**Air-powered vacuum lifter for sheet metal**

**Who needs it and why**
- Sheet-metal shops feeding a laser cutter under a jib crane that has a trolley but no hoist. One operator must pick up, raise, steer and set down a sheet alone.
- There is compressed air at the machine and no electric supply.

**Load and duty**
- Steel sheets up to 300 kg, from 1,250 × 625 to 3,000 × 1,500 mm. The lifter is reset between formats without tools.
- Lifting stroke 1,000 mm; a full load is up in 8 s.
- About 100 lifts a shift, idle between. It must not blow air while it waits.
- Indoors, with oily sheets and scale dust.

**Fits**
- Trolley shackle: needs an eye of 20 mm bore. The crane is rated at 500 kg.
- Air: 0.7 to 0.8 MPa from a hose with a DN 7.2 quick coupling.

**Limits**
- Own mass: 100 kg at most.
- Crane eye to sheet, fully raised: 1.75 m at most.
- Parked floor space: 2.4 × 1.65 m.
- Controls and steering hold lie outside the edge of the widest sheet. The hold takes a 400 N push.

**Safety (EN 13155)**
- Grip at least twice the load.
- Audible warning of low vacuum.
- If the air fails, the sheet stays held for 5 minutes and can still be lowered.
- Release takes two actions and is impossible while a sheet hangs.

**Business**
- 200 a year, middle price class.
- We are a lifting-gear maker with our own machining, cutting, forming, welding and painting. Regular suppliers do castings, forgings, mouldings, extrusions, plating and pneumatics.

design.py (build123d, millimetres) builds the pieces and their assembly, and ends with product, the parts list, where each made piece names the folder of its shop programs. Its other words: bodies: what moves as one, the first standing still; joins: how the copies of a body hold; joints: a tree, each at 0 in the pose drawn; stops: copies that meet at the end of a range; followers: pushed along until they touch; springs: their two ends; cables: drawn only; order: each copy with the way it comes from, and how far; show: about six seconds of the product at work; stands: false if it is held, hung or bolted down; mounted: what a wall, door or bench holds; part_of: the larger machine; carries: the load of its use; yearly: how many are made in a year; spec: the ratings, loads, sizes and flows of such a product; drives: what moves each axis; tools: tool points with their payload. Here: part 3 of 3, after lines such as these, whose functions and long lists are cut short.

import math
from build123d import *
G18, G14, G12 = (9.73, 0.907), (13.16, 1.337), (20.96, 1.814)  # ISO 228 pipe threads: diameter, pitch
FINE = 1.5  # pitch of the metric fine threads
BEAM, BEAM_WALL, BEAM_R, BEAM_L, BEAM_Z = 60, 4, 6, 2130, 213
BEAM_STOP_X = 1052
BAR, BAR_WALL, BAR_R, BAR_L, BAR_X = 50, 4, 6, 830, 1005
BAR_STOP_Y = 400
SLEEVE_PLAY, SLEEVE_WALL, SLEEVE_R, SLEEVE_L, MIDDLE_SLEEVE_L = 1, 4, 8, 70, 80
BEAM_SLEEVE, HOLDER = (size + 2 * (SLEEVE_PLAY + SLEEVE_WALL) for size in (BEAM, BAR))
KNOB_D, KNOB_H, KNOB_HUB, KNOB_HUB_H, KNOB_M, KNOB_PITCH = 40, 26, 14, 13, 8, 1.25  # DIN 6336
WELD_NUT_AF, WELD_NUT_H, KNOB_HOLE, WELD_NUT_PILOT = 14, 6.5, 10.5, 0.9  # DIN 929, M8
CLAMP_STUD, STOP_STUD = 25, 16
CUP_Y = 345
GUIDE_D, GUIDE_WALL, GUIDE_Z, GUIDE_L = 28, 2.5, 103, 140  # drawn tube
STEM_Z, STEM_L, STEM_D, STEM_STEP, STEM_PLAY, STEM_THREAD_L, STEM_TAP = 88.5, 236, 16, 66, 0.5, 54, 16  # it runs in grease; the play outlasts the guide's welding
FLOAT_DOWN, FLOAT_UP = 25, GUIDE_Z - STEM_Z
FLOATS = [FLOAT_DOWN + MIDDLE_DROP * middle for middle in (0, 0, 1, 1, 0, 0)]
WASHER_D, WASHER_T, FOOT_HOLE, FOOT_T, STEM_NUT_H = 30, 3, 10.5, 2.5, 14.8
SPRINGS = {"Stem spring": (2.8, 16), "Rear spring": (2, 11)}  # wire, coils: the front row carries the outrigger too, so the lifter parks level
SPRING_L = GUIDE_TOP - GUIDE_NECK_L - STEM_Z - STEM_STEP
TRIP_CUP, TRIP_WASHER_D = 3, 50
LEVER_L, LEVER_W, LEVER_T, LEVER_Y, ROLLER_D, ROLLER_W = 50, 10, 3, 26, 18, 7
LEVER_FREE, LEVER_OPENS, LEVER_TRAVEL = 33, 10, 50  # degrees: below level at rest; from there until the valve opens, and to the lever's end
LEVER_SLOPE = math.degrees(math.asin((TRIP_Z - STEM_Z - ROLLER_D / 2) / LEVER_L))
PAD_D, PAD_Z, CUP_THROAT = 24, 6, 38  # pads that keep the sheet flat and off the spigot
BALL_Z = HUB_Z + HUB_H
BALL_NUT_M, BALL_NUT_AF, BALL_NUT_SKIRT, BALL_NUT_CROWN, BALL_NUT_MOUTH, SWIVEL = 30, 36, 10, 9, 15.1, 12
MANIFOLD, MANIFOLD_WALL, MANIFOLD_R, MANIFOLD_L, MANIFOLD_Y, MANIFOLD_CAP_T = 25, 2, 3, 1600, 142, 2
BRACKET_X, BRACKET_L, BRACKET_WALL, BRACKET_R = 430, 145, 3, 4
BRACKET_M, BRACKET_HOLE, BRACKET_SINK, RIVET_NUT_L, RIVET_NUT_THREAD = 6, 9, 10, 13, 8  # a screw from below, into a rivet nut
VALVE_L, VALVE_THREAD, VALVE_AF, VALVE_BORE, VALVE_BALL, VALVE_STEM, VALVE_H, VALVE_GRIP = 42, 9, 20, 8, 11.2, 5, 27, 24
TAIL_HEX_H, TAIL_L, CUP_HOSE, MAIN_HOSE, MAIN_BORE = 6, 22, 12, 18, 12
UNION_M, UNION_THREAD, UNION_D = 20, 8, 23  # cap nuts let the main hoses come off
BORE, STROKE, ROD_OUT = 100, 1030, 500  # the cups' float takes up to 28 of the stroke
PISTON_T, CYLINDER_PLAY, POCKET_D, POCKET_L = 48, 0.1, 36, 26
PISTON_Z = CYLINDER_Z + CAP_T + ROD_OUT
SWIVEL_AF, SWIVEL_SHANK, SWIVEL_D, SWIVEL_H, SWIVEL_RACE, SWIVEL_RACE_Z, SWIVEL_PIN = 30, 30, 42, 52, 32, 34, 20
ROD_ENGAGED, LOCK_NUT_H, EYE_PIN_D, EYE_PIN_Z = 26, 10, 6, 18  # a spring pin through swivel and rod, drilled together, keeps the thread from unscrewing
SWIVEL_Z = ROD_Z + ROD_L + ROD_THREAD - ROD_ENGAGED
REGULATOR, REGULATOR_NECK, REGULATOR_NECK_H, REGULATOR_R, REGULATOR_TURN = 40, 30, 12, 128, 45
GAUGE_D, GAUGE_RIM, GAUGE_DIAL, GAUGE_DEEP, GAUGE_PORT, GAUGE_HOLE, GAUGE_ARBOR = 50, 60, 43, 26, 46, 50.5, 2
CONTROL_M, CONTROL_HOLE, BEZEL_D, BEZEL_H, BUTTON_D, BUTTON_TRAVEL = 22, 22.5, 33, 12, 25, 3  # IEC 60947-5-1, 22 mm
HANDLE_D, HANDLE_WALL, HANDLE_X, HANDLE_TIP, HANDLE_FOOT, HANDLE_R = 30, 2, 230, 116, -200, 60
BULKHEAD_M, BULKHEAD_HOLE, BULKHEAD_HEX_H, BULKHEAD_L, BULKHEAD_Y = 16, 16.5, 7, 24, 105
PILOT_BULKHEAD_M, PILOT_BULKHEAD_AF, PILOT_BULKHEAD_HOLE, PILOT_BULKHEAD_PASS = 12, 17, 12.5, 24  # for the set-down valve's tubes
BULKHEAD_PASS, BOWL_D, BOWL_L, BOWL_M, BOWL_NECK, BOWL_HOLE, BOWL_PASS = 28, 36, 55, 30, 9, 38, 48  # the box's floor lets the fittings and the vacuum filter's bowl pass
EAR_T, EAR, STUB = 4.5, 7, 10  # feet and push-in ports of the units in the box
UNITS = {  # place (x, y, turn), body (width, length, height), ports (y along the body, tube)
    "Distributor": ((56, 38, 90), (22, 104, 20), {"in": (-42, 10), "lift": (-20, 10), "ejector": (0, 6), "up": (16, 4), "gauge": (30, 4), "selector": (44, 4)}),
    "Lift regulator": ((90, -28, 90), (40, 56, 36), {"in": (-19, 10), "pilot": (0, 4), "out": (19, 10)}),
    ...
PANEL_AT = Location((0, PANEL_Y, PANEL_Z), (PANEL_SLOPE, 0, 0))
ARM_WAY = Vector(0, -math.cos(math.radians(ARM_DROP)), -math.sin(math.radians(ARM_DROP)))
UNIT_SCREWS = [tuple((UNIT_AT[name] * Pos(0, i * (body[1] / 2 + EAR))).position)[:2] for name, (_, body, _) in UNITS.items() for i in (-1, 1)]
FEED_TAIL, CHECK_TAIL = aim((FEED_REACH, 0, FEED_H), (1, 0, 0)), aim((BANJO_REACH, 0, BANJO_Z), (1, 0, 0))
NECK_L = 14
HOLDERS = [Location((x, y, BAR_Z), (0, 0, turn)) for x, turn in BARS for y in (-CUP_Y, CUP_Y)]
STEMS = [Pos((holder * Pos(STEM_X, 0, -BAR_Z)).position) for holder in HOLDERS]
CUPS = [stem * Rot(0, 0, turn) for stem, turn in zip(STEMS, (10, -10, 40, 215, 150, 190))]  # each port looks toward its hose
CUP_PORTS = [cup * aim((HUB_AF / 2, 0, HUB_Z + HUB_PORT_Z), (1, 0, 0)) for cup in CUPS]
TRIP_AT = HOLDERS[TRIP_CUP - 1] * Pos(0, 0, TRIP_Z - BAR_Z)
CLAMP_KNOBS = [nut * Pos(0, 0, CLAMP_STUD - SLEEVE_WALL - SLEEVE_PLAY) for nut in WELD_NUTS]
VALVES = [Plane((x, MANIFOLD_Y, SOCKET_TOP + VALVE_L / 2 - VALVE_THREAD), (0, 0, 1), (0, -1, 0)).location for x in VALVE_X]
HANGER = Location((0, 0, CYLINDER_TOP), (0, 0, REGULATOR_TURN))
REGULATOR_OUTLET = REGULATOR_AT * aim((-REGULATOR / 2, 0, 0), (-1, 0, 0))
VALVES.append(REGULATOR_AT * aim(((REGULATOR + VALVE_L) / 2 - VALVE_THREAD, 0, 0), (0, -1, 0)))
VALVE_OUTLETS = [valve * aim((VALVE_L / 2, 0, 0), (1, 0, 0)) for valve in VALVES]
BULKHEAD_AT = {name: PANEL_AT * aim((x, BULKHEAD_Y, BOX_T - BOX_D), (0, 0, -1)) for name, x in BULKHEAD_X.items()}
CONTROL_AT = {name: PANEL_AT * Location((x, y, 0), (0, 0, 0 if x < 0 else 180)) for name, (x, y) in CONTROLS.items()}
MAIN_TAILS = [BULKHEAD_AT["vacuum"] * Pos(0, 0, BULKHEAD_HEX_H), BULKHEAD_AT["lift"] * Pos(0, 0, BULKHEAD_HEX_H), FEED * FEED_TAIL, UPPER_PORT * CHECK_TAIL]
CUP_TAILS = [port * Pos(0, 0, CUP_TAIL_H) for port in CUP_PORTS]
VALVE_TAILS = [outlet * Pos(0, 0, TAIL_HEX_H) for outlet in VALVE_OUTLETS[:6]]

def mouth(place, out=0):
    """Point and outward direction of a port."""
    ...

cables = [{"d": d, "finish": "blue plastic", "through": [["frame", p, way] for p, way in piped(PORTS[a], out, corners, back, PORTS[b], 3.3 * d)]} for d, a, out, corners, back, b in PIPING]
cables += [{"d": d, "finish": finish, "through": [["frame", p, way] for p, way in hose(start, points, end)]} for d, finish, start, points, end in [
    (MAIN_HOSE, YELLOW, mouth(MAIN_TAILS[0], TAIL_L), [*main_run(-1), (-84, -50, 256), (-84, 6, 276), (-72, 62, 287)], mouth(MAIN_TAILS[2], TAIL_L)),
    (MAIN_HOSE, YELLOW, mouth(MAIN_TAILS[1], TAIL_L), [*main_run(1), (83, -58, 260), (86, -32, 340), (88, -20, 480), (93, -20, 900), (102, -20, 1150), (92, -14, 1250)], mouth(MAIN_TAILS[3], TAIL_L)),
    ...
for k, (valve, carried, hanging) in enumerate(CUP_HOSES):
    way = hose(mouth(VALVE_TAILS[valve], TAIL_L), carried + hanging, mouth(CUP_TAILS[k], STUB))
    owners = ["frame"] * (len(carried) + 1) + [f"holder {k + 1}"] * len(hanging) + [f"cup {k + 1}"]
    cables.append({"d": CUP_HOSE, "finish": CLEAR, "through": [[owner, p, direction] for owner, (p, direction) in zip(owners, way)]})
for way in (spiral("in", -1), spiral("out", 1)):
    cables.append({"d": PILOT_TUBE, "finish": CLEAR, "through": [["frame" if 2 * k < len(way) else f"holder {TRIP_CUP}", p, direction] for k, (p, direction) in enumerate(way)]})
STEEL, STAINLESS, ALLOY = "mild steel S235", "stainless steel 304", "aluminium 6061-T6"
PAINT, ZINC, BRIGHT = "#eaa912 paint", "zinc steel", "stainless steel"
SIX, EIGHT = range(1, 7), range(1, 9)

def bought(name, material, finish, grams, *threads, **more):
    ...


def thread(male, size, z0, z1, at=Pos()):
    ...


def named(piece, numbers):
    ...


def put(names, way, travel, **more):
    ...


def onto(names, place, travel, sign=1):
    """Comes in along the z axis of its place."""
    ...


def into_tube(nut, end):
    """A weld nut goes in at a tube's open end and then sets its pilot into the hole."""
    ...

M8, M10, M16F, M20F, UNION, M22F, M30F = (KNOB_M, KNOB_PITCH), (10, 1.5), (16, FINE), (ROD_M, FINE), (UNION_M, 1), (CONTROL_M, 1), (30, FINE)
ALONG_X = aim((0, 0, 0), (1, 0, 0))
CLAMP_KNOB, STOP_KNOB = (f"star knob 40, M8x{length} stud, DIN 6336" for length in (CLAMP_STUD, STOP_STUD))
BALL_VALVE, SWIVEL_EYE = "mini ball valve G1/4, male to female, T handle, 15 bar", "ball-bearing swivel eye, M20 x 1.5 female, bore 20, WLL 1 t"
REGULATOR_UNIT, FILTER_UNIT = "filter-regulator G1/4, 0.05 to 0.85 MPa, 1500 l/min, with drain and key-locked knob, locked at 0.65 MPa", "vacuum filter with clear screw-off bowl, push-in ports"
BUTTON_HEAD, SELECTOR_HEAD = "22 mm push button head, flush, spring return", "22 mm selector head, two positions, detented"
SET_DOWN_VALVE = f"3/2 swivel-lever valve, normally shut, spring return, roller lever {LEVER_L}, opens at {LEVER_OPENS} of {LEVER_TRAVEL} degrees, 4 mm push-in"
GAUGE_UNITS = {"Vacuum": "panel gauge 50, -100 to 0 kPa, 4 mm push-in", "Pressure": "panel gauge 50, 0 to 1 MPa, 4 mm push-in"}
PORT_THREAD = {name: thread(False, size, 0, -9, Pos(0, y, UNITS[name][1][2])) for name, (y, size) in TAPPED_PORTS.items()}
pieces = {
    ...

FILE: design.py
    "Frame nut": bought("hexagon weld nut DIN 929 M8, plain", STEEL, PAINT, 6, thread(False, M8, 0, WELD_NUT_H)),
    "Bracket nut": bought("blind rivet nut M6, A2, knurled, small countersunk head", STAINLESS, BRIGHT, 3, thread(False, (BRACKET_M, 1), RIVET_NUT_L - RIVET_NUT_THREAD, RIVET_NUT_L)),
    "Swivel body": bought(SWIVEL_EYE, "alloy steel 42CrMo4", ZINC, 270, thread(False, M20F, 0, ROD_ENGAGED + 2)),
    "Swivel eye": bought(SWIVEL_EYE, "alloy steel 42CrMo4", ZINC, 330),
    "Clamp knob": bought(CLAMP_KNOB, "PA6-GF30", "black plastic", 16.5),
    "Clamp stud": bought(CLAMP_KNOB, "zinc steel", ZINC, 15.5, thread(True, M8, 0, -CLAMP_STUD)),
    "Stop knob": bought(STOP_KNOB, "PA6-GF30", "black plastic", 16.5),
    "Stop stud": bought(STOP_KNOB, "zinc steel", ZINC, 12, thread(True, M8, 0, -STOP_STUD)),
    "Handle plug": bought("ribbed tube end plug for tube dia. 30 x 2", "polyethylene", "black plastic", 5),
    "Cable tie": bought("cable tie 4.8 x 250, nylon, 220 N", "pa66", "white plastic", 1.5, flexible=True),
    "High tie": bought("cable tie 4.8 x 250, nylon, 220 N", "pa66", "white plastic", 1.5, flexible=True),
    "Root tie": bought("cable tie 4.8 x 300, nylon, 220 N", "pa66", "white plastic", 2, flexible=True),
    "Ball valve": bought(BALL_VALVE, "brass", "brass", 62, thread(True, G14, -VALVE_L / 2, VALVE_THREAD - VALVE_L / 2, ALONG_X), thread(False, G14, VALVE_L / 2, VALVE_L / 2 - VALVE_THREAD, ALONG_X)),
    "Valve handle": bought(BALL_VALVE, "aluminium", "black paint", 7),
    "Cup tail": bought("straight push-in stud G1/4 with hexagon socket, 12 mm tube", "brass", "nickel", 30, thread(True, G14, 0, -8)),
    "Valve tail": bought("crimp hose tail G1/4, hose 8 mm", "brass", "brass", 22, thread(True, G14, 0, -8)),
    "Hose ferrule": bought("crimp ferrule for hose 8 x 12", STAINLESS, BRIGHT, 7),
    "Union nut": bought("cap nut M20 x 1 of a union for hose 12 x 18", "brass", "nickel", 22, thread(False, UNION, 0, UNION_THREAD)),
    "Feed elbow": bought("elbow union R1/4 for hose 12 x 18", "brass", "brass", 75, thread(True, G14, 0, -VALVE_THREAD), thread(True, UNION, 0, UNION_THREAD, FEED_TAIL)),
    "Tank fitting": bought("straight push-in stud G1/4, 8 mm tube", "brass", "nickel", 22, thread(True, G14, 0, -8)),
    "Supply fitting": bought("straight push-in stud G1/4, 10 mm tube", "brass", "nickel", 22, thread(True, G14, 0, -8)),
    "Breather": bought("exhaust throttle with sintered silencer G1/2, lock nut, 1 MPa, set to 290 l/min at 0.1 MPa", "brass", "brass", 75, thread(True, G12, 0, -11)),
    "Load check": bought("hose-break valve G1/2, banjo, hose 12 mm, shuts above 900 l/min", "aluminium", "nickel", 110, thread(True, G12, 0, -11), thread(True, UNION, 0, UNION_THREAD, CHECK_TAIL)),
    "Hose bulkhead": bought("bulkhead union M16 x 1.5, hose 12 mm to 10 mm push-in", "brass", "nickel", 55, thread(True, M16F, 0, 5 - BULKHEAD_L), thread(True, UNION, 0, UNION_THREAD, Pos(0, 0, BULKHEAD_HEX_H))),
    "Tube bulkhead": bought("bulkhead union M16 x 1.5, 8 mm push-in", "brass", "nickel", 48, thread(True, M16F, 0, 5 - BULKHEAD_L)),
    "Inlet bulkhead": bought("bulkhead union M16 x 1.5, 10 mm push-in", "brass", "nickel", 45, thread(True, M16F, 0, 5 - BULKHEAD_L)),
    "Pilot bulkhead": bought("bulkhead union M12 x 1, 4 mm push-in", "brass", "nickel", 30, thread(True, (PILOT_BULKHEAD_M, 1), 0, 5 - BULKHEAD_L)),
    "Air plug": bought("quick coupling plug DN 7.2, G1/4 male", "zinc steel", "blackened steel", 24, thread(True, G14, 0, -8)),
    "Lift regulator": bought("pilot-operated regulator with bias spring, set to 0.17 MPa, 10 mm push-in, 1500 l/min", "aluminium", "light grey paint", 220),
    "Lift valve": bought("2/2 seat valve with throttle, normally shut, air pilot, 10 mm push-in, 1200 l/min", "aluminium", "aluminium", 140),
    "Lift check": bought("non-return valve G1/4, 10 mm push-in", "brass", "nickel", 40, thread(True, G14, 0, -8)),
    "Lift block": bought("air distributor block, G1/4 and four push-in ports", "aluminium", "anodised aluminium", 105, PORT_THREAD["Lift block"]),
    "Load sensor": bought("3/2 pressure-sensing valve, normally open, set to shut at 0.07 MPa, 4 mm push-in", "aluminium", "aluminium", 60),
    "Set-down valve": bought(SET_DOWN_VALVE, "aluminium", "aluminium", 75),
    "Set-down lever": bought(SET_DOWN_VALVE, "zinc steel", ZINC, 25),
    "Vacuum switch": bought("5/2 vacuum-operated valve, set to -60 kPa, 4 mm push-in", "aluminium", "aluminium", 140, PORT_THREAD["Vacuum switch"]),
    "Whistle": bought("air whistle G1/8, 95 dB(A), with check valve that opens at 0.18 MPa", "brass", "brass", 32, thread(True, G18, 0, -7)),
    "Grip valve": bought("3/2 vacuum valve, bistable, air pilots, 8 mm push-in", "aluminium", "aluminium", 150),
    "Distributor": bought("air distributor block, six push-in ports", "aluminium", "anodised aluminium", 120),
    "Ejector": bought("air-saving vacuum ejector with silencer, nozzle 1.5 mm, 63 l/min, on at -70 and off at -80 kPa", "aluminium", "black paint", 95, PORT_THREAD["Ejector"]),
    "Check valve": bought("vacuum check valve G1/8 with Y push-in 8 mm", "brass", "brass", 40, thread(True, G18, 0, -7)),
    "Vacuum filter": bought(FILTER_UNIT, "PBT-GF30", "black plastic", 55, thread(False, M30F, 0, BOWL_NECK + 2)),
    "Filter window": bought(FILTER_UNIT, "PC", "clear", 25, thread(True, M30F, 0, BOWL_NECK)),
    "Regulator": bought(REGULATOR_UNIT, "aluminium", "light grey paint", 190, thread(True, M30F, REGULATOR / 2, REGULATOR / 2 + REGULATOR_NECK_H),
                        *[thread(False, G14, i * REGULATOR / 2, i * (REGULATOR / 2 - 11), ALONG_X) for i in (-1, 1)]),
    "Regulator nut": bought("panel nut M30 x 1.5", "aluminium", "black paint", 6, thread(False, M30F, 0, 6)),
    "Regulator knob": bought(REGULATOR_UNIT, "acetal (POM)", "black plastic", 20),
    "Regulator bowl": bought(REGULATOR_UNIT, "PC", "clear", 25),
    "Selector bezel": bought(SELECTOR_HEAD, "zinc", "#e8eaee paint", 30, thread(True, M22F, 0, -NECK_L)),
    "Selector": bought(SELECTOR_HEAD, "PA6", "black plastic", 6),

    "Button bezel": bought(BUTTON_HEAD, "zinc", "#e8eaee paint", 30, thread(True, M22F, 0, -NECK_L)),
    "Red button": bought(BUTTON_HEAD, "PA6", "#7a1c1c plastic", 5),
    "Green button": bought(BUTTON_HEAD, "PA6", "#14492f plastic", 5),
    "Selector valve": bought("5/2 panel valve for a 22 mm head, push-in ports", "aluminium", "aluminium", 130, thread(False, M22F, 0, 2 - NECK_L)),
    "Button valve": bought("3/2 panel valve for a 22 mm head, 4 mm push-in", "aluminium", "aluminium", 120, thread(False, M22F, 0, 2 - NECK_L)),
    "Down valve": bought("2/2 panel seat valve for a 22 mm head, 8 mm push-in, with exhaust throttle", "aluminium", "aluminium", 135, thread(False, M22F, 0, 2 - NECK_L)),
    "Gauge nut": bought("panel ring nut M50 x 1.5", "acetal (POM)", "black plastic", 7, thread(False, (GAUGE_D, FINE), 0, 6)),
}
for kind, name in GAUGE_UNITS.items():
    pieces |= {f"{kind} gauge": bought(name, STEEL, "#23262e paint", 85, thread(True, (GAUGE_D, FINE), 0, -16)), f"{kind} dial": bought(name, "aluminium", "#c9c9c6 paint", 3),
               f"{kind} pointer": bought(name, "aluminium", "black paint", 0.3), f"{kind} window": bought(name, "PC", "clear", 3)}

ROD = ["Piston rod-1", "Eye lock nut-1", "Eye pin-1", "Swivel body-1"]
CUP_SPRINGS = [f"{name}-{k}" for k in (1, 2, 3) for name in SPRINGS]
FOOT_WASHERS = [*named("Foot washer", range(1, TRIP_CUP)), "Trip washer-1", *named("Foot washer", range(TRIP_CUP, 6))]
CONTROL_PARTS = {"selector": ("Selector bezel-1", "Selector-1", "Selector valve-1"), "release": ("Button bezel-1", "Red button-1", "Button valve-1"),
                 "up": ("Button bezel-2", "Red button-2", "Button valve-2"), "down": ("Button bezel-3", "Green button-1", "Down valve-1")}
BAR_BODIES = ["left bar", "frame", "right bar"]
bodies = {"hanger": ["Swivel eye-1"], "rod": ROD, "left bar": ["Crossbar-1", "Beam sleeve-1", "Frame nut-1", "Frame nut-4", "Frame nut-5", "Stop knob-1", "Stop stud-1", "Stop knob-2", "Stop stud-2"],
          "right bar": ["Crossbar-3", "Beam sleeve-2", "Frame nut-2", "Frame nut-8", "Frame nut-9", "Stop knob-5", "Stop stud-5", "Stop knob-6", "Stop stud-6"]}
for k in SIX:
    bodies[f"holder {k}"] = [f"{piece}-{k}" for piece in ("Holder sleeve", "Holder nut", "Stem guide", "Guide neck", "Stem washer")] + [CUP_SPRINGS[k - 1]]
    bodies[f"stem {k}"] = [f"Stem-{k}", f"Ball stud-{k}", FOOT_WASHERS[k - 1], f"Stem nut-{k}", f"Stem nut-{k + 6}"]
    bodies[f"cup {k}"] = [f"{piece}-{k}" for piece in ("Suction cup", "Cup core", "Cup hub", "Hub nut", "Ball nut", "Cup tail")]
bodies[f"holder {TRIP_CUP}"] += ["Trip pad-1", "Set-down valve-1", *named("Trip screw", (1, 2))]
bodies["set-down lever"] = ["Set-down lever-1"]
bodies |= {f"knob {k}": [f"Clamp knob-{k}", f"Clamp stud-{k}"] for k in EIGHT}
bodies |= {f"tap {k}": [f"Valve handle-{k}"] for k in range(1, 8)}
bodies |= {f"{name} control": [parts[1]] for name, parts in CONTROL_PARTS.items()}

Z, OUT = (0, 0, 1), Plane(PANEL_AT).z_dir
joints = [{"name": "yaw", "type": "hinge", "on": "hanger", "moves": "rod", "at": [0, 0, SWIVEL_Z + SWIVEL_H], "axis": Z, "holds_by": "hand"},
          {"name": "lift", "type": "slide", "on": "rod", "moves": "frame", "at": [0, 0, PISTON_Z], "axis": Z, "range": [ROD_OUT - STROKE, ROD_OUT]}]  # the round piston could also turn in its barrel, but the swivel turns first
stops = [{"joint": "lift", "at": ROD_OUT, "between": ["Piston rod-1", "Bottom cap-1"]}, {"joint": "lift", "at": ROD_OUT - STROKE, "between": ["Piston rod-1", "Top cap-1"]}]
for k, i in ((1, -1), (2, 1)):
    name = BAR_BODIES[i + 1]
    ends = [BAR_X + SLEEVE_L / 2 + KNOB_HUB / 2 - BEAM_STOP_X, BAR_X - SLEEVE_L / 2 - BRACKET_X - MANIFOLD / 2]
    joints.append({"name": name, "type": "slide", "on": "frame", "moves": name, "at": [i * BAR_X, 0, BEAM_Z], "axis": [-i, 0, 0], "range": ends, "after": {f"knob {k + 6}": 360}, "holds_by": [f"Clamp stud-{k + 6}", "Beam-1"]})
    stops += [{"joint": name, "at": at, "between": [f"Beam sleeve-{k}", other]} for at, other in zip(ends, (f"Stop knob-{k + 6}", f"Manifold bracket-{k}"))]
for k, holder, stem, drop in zip(SIX, HOLDERS, STEMS, FLOATS):
    bar, inward = (k - 1) // 2, -math.copysign(1, holder.position.Y)
    inner, pair = {3: (MIDDLE_SLEEVE_L / 2 + SLEEVE_L / 2, ["Holder sleeve-3", "Middle sleeve-1"]), 4: (MANIFOLD_Y + MANIFOLD / 2 + WASHER_D / 2, ["Stem washer-4", "Manifold tube-1"])}.get(
        k, (BEAM_SLEEVE / 2 + SLEEVE_L / 2 - 0.5, [f"Holder sleeve-{k}", f"Beam sleeve-{bar // 2 + 1}"]))
    ends = [CUP_Y + SLEEVE_L / 2 + KNOB_HUB / 2 - BAR_STOP_Y, CUP_Y - inner]
    joints += [{"name": f"holder {k}", "type": "slide", "on": BAR_BODIES[bar], "moves": f"holder {k}", "at": holder.position, "axis": [0, inward, 0], "range": ends, "after": {f"knob {k}": 360}, "holds_by": [f"Clamp stud-{k}", f"Crossbar-{bar + 1}"]},
               {"name": f"float {k}", "type": "slide", "on": f"holder {k}", "moves": f"stem {k}", "at": stem.position + Vector(0, 0, GUIDE_Z), "axis": Z, "range": [-drop, FLOAT_UP], "after": {"lift": 100}, "holds_by": "load"},
               {"name": f"swivel {k}", "type": "ball", "on": f"stem {k}", "moves": f"cup {k}", "at": stem.position + Vector(0, 0, BALL_Z), "axis": Z, "range": [-SWIVEL, SWIVEL], "after": {"lift": 100}, "holds_by": "load"}]
    stops += [{"joint": f"holder {k}", "at": ends[0], "between": [f"Holder sleeve-{k}", f"Stop knob-{k}"]}, {"joint": f"holder {k}", "at": ends[1], "between": pair},
              {"joint": f"float {k}", "at": -drop, "between": [f"Stem nut-{k}", f"Stem washer-{k}"]}, {"joint": f"float {k}", "at": FLOAT_UP, "between": [FOOT_WASHERS[k - 1], f"Stem guide-{k}"]}]
joints.append({"name": "set-down", "type": "hinge", "on": f"holder {TRIP_CUP}", "moves": "set-down lever", "at": (TRIP_AT * Pos(0, LEVER_Y)).position, "axis": [0, -1, 0],
               "range": [LEVER_SLOPE - LEVER_FREE, LEVER_SLOPE - LEVER_FREE + LEVER_TRAVEL], "holds_by": ["Set-down valve-1", "Set-down lever-1"]})
# The middle bar's knob and the eight stop knobs stay tight in use and have no joints
joints += [{"name": f"knob {k}", "type": "screw", "on": owner, "moves": f"knob {k}", "at": place.position, "axis": Plane(place).z_dir, "pitch": KNOB_PITCH, "range": [0, 3600], "comes_out": True}
           for k, place, owner in zip(EIGHT, CLAMP_KNOBS, [*(f"holder {k}" for k in SIX), "left bar", "right bar"])]
joints += [{"name": f"tap {k}", "type": "hinge", "on": "frame", "moves": f"tap {k}", "at": place.position, "axis": -Plane(place).z_dir, "range": [0, 90], "holds_by": [f"Valve handle-{k}", f"Ball valve-{k}"]} for k, place in enumerate(VALVES, 1)]
joints += [{"name": name, "type": "hinge" if name == "selector" else "slide", "on": "frame", "moves": f"{name} control", "at": CONTROL_AT[name].position, "axis": -OUT, "range": [0, 90 if name == "selector" else BUTTON_TRAVEL], "holds_by": list(parts[:2])}
           for name, parts in CONTROL_PARTS.items()]

joins = [[other, "Beam-1", "weld"] for other in ("Cylinder seat-1", "Middle sleeve-1", "Tank socket-1", *named("Blanking plate", (1, 2)), *named("Arm pad", (1, 2)), *named("Bracket lug", (1, 2)))]  # MIG, airtight
joins += [[a, b, "weld"] for a, b in (("Frame nut-1", "Beam sleeve-1"), ("Frame nut-2", "Beam sleeve-2"), ("Frame nut-3", "Middle sleeve-1"), ("Beam sleeve-1", "Crossbar-1"), ("Beam sleeve-2", "Crossbar-3"))]
joins += [[f"Frame nut-{k}", tube, "weld"] for k, tube in enumerate([*named("Crossbar", (1, 1, 2, 2, 3, 3)), "Beam-1", "Beam-1"], 4)]
joins += [[f"{a}-{k}", b.format(k), "weld"] for k in (1, 2) for a, b in (("Arm", "Arm flange-{}"), ("Arm", "Box plate-1"), ("Manifold collar", "Manifold bracket-{}"))]
joins += [["Box plate-1", "Control box-1", "weld"], *[[f"{a}-{k}", b, "weld"] for k in (1, 2) for a in ("Handle brace", "Handle stay") for b in ("Control box-1", "Handle-1")]]
joins += [[other, "Manifold tube-1", "weld"] for other in (*named("Manifold cap", (1, 2)), *named("Manifold collar", (1, 2)), *named("Manifold socket", range(1, 8)))]  # TIG
joins += [[f"{a}-{k}", f"{b}-{k}", "weld"] for k in SIX for a, b in (("Stem guide", "Holder sleeve"), ("Holder nut", "Holder sleeve"), ("Guide neck", "Stem guide"))]  # in a jig, which sets the guide's height and squareness
joins += [["Trip pad-1", f"Holder sleeve-{TRIP_CUP}", "weld"]]  # TIG, in the same jig
joins += [[f"Bracket nut-{k}", f"Manifold bracket-{k}", "crimp"] for k in (1, 2)]
joins += [[f"Suction cup-{k}", f"Cup core-{k}", "overmould"] for k in SIX]
joins += [[f"Hose ferrule-{k}", f"Valve tail-{k}", "crimp"] for k in SIX]  # crimped with pliers, with the hose between
joins += [[f"{a}-{k}", f"{b}-{k}", "glue"] for k in SIX for a, b in (("Ball stud", "Stem"), ("Ball nut", "Cup hub"))]  # threadlocker; the cap screws take it too
joins += [["Eye pin-1", "Swivel body-1", "press"], *[[f"Handle plug-{k}", "Handle-1", "press"] for k in (1, 2)]]
joins += [[f"{kind} pointer-1", f"{kind} gauge-1", "press"] for kind in GAUGE_UNITS]  # a pointer sits on its movement's arbor and turns with it
joins += [[tie, f"Arm-{k}", "tie"] for k, kind in ((1, "High tie"), (2, "Cable tie")) for tie in (f"Root tie-{k}", *named(kind, (1, 2)))]

ABOVE, BELOW, LEFT, RIGHT, FRONT, BACK = (0, 0, 1), (0, 0, -1), (-1, 0, 0), (1, 0, 0), (0, -1, 0), (0, 1, 0)
order = [{"put": ["Beam-1"]}, put(named("Arm pad", (1, 2)), FRONT, 20), put(named("Bracket lug", (1, 2)), BACK, 20), put("Blanking plate-1", LEFT, 40), put("Blanking plate-2", RIGHT, 40),
         put("Tank socket-1", BACK, 15), put("Cylinder seat-1", ABOVE, 20), put("Middle sleeve-1", BELOW, 20), put("Frame nut-3", LEFT, 15), into_tube("Frame nut-10", LEFT), into_tube("Frame nut-11", RIGHT)]


def group(name, steps, way, travel):
    return [{"group": name, "steps": steps}, put("@" + name, way, travel)]


def clamp_knob(k):
    return onto([f"Clamp knob-{k}", f"Clamp stud-{k}"], CLAMP_KNOBS[k - 1], 20)


for k, way in ((1, LEFT), (2, RIGHT)):
    order += [*group(f"end bar {k}", [{"put": [f"Crossbar-{2 * k - 1}"]}, put(f"Beam sleeve-{k}", ABOVE, 20), put(f"Frame nut-{k}", BACK, 15), into_tube(f"Frame nut-{4 * k}", FRONT), into_tube(f"Frame nut-{4 * k + 1}", BACK)], way, 110), clamp_knob(k + 6), put([f"Stop knob-{k + 6}", f"Stop stud-{k + 6}"], ABOVE, 25)]
order += [*group("middle bar", [{"put": ["Crossbar-2"]}, into_tube("Frame nut-6", FRONT), into_tube("Frame nut-7", BACK)], BACK, 470), clamp_knob(9)]
for k, cup in zip(SIX, CUPS):
    side = Plane(HOLDERS[k - 1]).x_dir
    cup_steps = [{"put": [f"Cup core-{k}"]}, {"put": [f"Suction cup-{k}"], "in_place": "poured"}, put(f"Cup hub-{k}", ABOVE, 28), put(f"Hub nut-{k}", BELOW, 25), put(f"Ball stud-{k}", ABOVE, 20), put(f"Ball nut-{k}", ABOVE, 50),
                 onto(f"Cup tail-{k}", CUP_PORTS[k - 1], 15), put(FOOT_WASHERS[k - 1], ABOVE, 25), put(f"Stem-{k}", ABOVE, 20), put(CUP_SPRINGS[k - 1], ABOVE, 180)]
    trip_steps = [put("Trip pad-1", BELOW, 15), put(["Set-down valve-1", "Set-down lever-1"], BELOW, 25), put(named("Trip screw", (1, 2)), BELOW, 35)] if k == TRIP_CUP else []
    holder_steps = [{"put": [f"Holder sleeve-{k}"]}, put(f"Stem guide-{k}", side, 20), put(f"Guide neck-{k}", ABOVE, 20), put(f"Holder nut-{k}", -side, 15), *trip_steps, *group(f"cup unit {k}", cup_steps, BELOW, 235),
                    put(f"Stem washer-{k}", ABOVE, 85), put(f"Stem nut-{k}", ABOVE, 55), put(f"Stem nut-{k + 6}", ABOVE, 40)]
    order += [*group(f"holder unit {k}", holder_steps, FRONT if k % 2 else BACK, 115), clamp_knob(k), put([f"Stop knob-{k}", f"Stop stud-{k}"], ABOVE, 25)]
manifold_steps = [{"put": ["Manifold tube-1"]}, put("Manifold collar-1", LEFT, 400), put("Manifold collar-2", RIGHT, 400),
                  put("Manifold cap-1", LEFT, 10), put("Manifold cap-2", RIGHT, 10), put(named("Manifold socket", range(1, 8)), ABOVE, 15), put(named("Manifold bracket", (1, 2)), FRONT, 15),
                  put(named("Bracket nut", (1, 2)), BELOW, 20), put("Feed elbow-1", ABOVE, 15), onto("Union nut-3", MAIN_TAILS[2], 30), *[put([f"Ball valve-{k}", f"Valve handle-{k}"], ABOVE, 15) for k in SIX], put(named("Valve tail", SIX), ABOVE, 15), put(named("Hose ferrule", SIX), ABOVE, 30)]
order += [*group("manifold", manifold_steps, ABOVE, 30), put(named("Bracket screw", (1, 2)), BELOW, 50)]
regulator_steps = [{"put": ["Regulator-1", "Regulator knob-1", "Regulator bowl-1"]}, put("Supply fitting-1", LEFT, 15), put(["Ball valve-7", "Valve handle-7"], RIGHT, 15), put("Air plug-1", RIGHT, 15)]
cylinder_steps = [{"put": ["Barrel-1", "Bottom cap-1", "Top cap-1", "Piston rod-1"]}, put("Eye lock nut-1", ABOVE, 45), put(["Swivel body-1", "Swivel eye-1"], ABOVE, 35), put("Eye pin-1", BACK, 35),
                  put("Breather-1", RIGHT, 20), put("Load check-1", RIGHT, 20), onto("Union nut-4", MAIN_TAILS[3], 30), put("Regulator bracket-1", Plane(HANGER).x_dir, 70), put("Regulator screw-1", ABOVE, 20),
                  *group("regulator", regulator_steps, BELOW, 45), put("Regulator nut-1", ABOVE, 40)]
order += [*group("cylinder", cylinder_steps, ABOVE, 20), put(named("Seat screw", range(1, 5)), BELOW, 40), put("Tank fitting-1", BACK, 15)]
DOWNHILL = -Plane(PANEL_AT).y_dir
outrigger_steps = [{"put": ["Box plate-1"]}, put(named("Arm", (1, 2)), -ARM_WAY, 60), put(named("Arm flange", (1, 2)), BACK, 20), put("Control box-1", OUT, 20), put(named("Handle brace", (1, 2)), DOWNHILL, 20),
                   put("Handle stay-1", LEFT, 20), put("Handle stay-2", RIGHT, 20), put("Handle-1", OUT, 40), put(named("Handle plug", (1, 2)), -DOWNHILL, 20)]
order += [{"group": "outrigger", "steps": outrigger_steps}, {"put": ["@outrigger"], "path": [[0, -60, 0], [0, -400, 400]]}, put(named("Flange screw", range(1, 5)), FRONT, 30)]
panel_steps = [{"put": ["Panel-1"]}, put(named("Legend plate", range(1, 5)), OUT, 10), *[step for parts in CONTROL_PARTS.values() for step in (put(list(parts[:2]), OUT, 20), put(parts[2], -OUT, 20))],
               *[put([f"{kind} {part}-1" for part in ("gauge", "dial", "pointer", "window")], OUT, 55) for kind in GAUGE_UNITS], put(named("Gauge nut", (1, 2)), -OUT, 50)]
cassette_steps = [{"put": ["Valve plate-1"]}, put([*named("Hose bulkhead", (1, 2)), "Tube bulkhead-1", "Inlet bulkhead-1"], -OUT, 30), put(named("Bulkhead nut", range(1, 5)), OUT, 25),
                  put(named("Pilot bulkhead", (1, 2)), -OUT, 30), put(named("Pilot nut", (1, 2)), OUT, 25),
                  put([f"{name}-1" for name in UNITS if name != "Vacuum filter"], OUT, 20), put(["Vacuum filter-1", "Filter window-1"], OUT, 70),
                  put(named("Unit screw", range(1, len(UNIT_SCREWS) + 1)), OUT, 15), put(["Check valve-1", "Lift check-1", "Whistle-1"], OUT, 15), put(named("Panel post", EIGHT), OUT, 15),
                  *group("panel", panel_steps, OUT, 70), put(named("Panel screw", EIGHT), OUT, 15)]  # it is piped through its open sides, and its valves and throttles are set
order += [*group("cassette", cassette_steps, OUT, 220), put(named("Box screw", range(1, 5)), -OUT, 20), put(named("Union nut", (1, 2)), -OUT, 30),
          {"put": [tie for kind in ("High tie", "Cable tie", "Root tie") for tie in named(kind, (1, 2))], "in_place": "tied"}]


def listed(steps):
    return [name for step in steps for name in step.get("put", []) if name[0] != "@"] + [name for step in steps for name in listed(step.get("steps", []))]


bodies["frame"] = [name for name in listed(order) if not any(name in body for body in bodies.values())]
LANDED, TOUCHING = ({f"float {k}": z for k in SIX} for z in (0, -FLOAT_DOWN))
HANGING = {f"float {k}": -drop for k, drop in zip(SIX, FLOATS)}
PAYLOAD, LIFTER_KG, PULL = 300, 88, 4790


def inside(place, out):
    return mouth(place, out - 2)[0]


flows = [{"of": "air", "bar": 8, "in": inside(VALVE_OUTLETS[6], 28), "out": inside(REGULATOR_OUTLET, 8 + STUB), "open": {"tap 7": 0}, "shut": {"tap 7": 90}, "bore": 5},
         {"of": "air", "bar": 8, "in": inside(BULKHEAD_AT["supply"], BULKHEAD_HEX_H + STUB), "out": inside(BULKHEAD_AT["supply"] * Rot(180, 0, 0), BULKHEAD_L), "bore": 5},
         {"of": "air", "bar": 8, "in": inside(MAIN_TAILS[3], TAIL_L), "out": [BORE / 4 + 10, 0, PISTON_Z + PISTON_T + 50], "bore": 5},
         {"of": "vacuum", "bar": -0.8, "in": inside(VALVE_TAILS[0], TAIL_L), "out": inside(MAIN_TAILS[2], TAIL_L), "open": {"tap 1": 0}, "shut": {"tap 1": 90}, "bore": 5},
         {"of": "vacuum", "bar": -0.8, "in": CUPS[0].position + Vector(0, 0, PAD_Z), "out": inside(CUP_TAILS[0], STUB), "bore": 5}]

product = {
    "name": "Pneumatic vacuum sheet lifter with lift cylinder, 300 kg",
    "yearly": 200,
    "pieces": pieces,
    "bodies": bodies,
    "joins": joins,
    "joints": joints,
    "stops": stops,
    "followers": [{"joint": "set-down", "between": ["Set-down lever-1", "Trip washer-1"], "toward": -1}],  # the valve's own spring returns the lever
    "springs": [{"copy": CUP_SPRINGS[k - 1], "from": [f"stem {k}", stem.position + Vector(0, 0, STEM_Z + STEM_STEP)], "to": [f"holder {k}", stem.position + Vector(0, 0, STEM_Z + STEM_STEP + SPRING_L)]} for k, stem in zip(SIX, STEMS)],
    "drives": [{"joint": "lift", "by": ["Piston rod-1", "Barrel-1"], "rated": PULL, "peak": 5890, "speed": 193, "brake": True}],  # the rod side, at the regulator's 0.65 and, should that fail, at 0.8 MPa; it only pulls, and its brake is the lift check
    "tools": [{"on": "Beam-1", "at": [0, 0, 0], "payload_kg": PAYLOAD}],
    "carries": [{"on": named("Cup core", SIX), "newtons": PAYLOAD * 9.81}],
    "cables": cables,
    "order": order,
    "show": [
        {"move": {"selector": 90}, "seconds": 0.4},
        {"move": {"up": BUTTON_TRAVEL, "lift": FLOAT_DOWN, **TOUCHING}, "seconds": 0.3},
        {"move": {"lift": ROD_OUT, **HANGING}, "seconds": 2.2},
        {"move": {"up": 0, "yaw": 45}, "seconds": 1},
        {"move": {"down": BUTTON_TRAVEL, "yaw": 0, "lift": FLOAT_DOWN, **TOUCHING}, "seconds": 2.2},
        {"move": {"lift": 0, **LANDED}, "seconds": 0.3},
        {"move": {"down": 0, "selector": 0, "release": BUTTON_TRAVEL}, "seconds": 0.4},
        {"move": {"release": 0, "up": BUTTON_TRAVEL, "lift": FLOAT_DOWN, **TOUCHING}, "seconds": 0.3},
        {"move": {"lift": 100, **HANGING}, "seconds": 0.4},
        {"move": {"up": 0, **{f"knob {k}": 360 for k in EIGHT}}, "seconds": 0.4},
        {"move": {"left bar": 300, "right bar": 300, **{f"holder {k}": 120 for k in SIX}}, "seconds": 1.2},
    ],
    "stands": False,
    "mounted": ["Swivel eye-1"],  # it hangs in a shackle on the crane's trolley, free to tilt
    "part_of": "jib crane",
    "spec": {
        "grams": 1000 * LIFTER_KG,
        "work": [{"drive": "lift", "by": "fluid", "out": "lift", "travel": STROKE, "newtons": PAYLOAD * 9.81, "rated": PULL}],
        "loads": [{"in": "Barrel-1", "bar": 8}, *[{"on": "Handle-1", "newtons": 400, "way": BELOW, "at": (PANEL_AT * Pos(spot)).position} for spot in ((0, HANDLE_FOOT), (HANDLE_X, HANDLE_TIP))]],
        "flows": flows,
    },
}
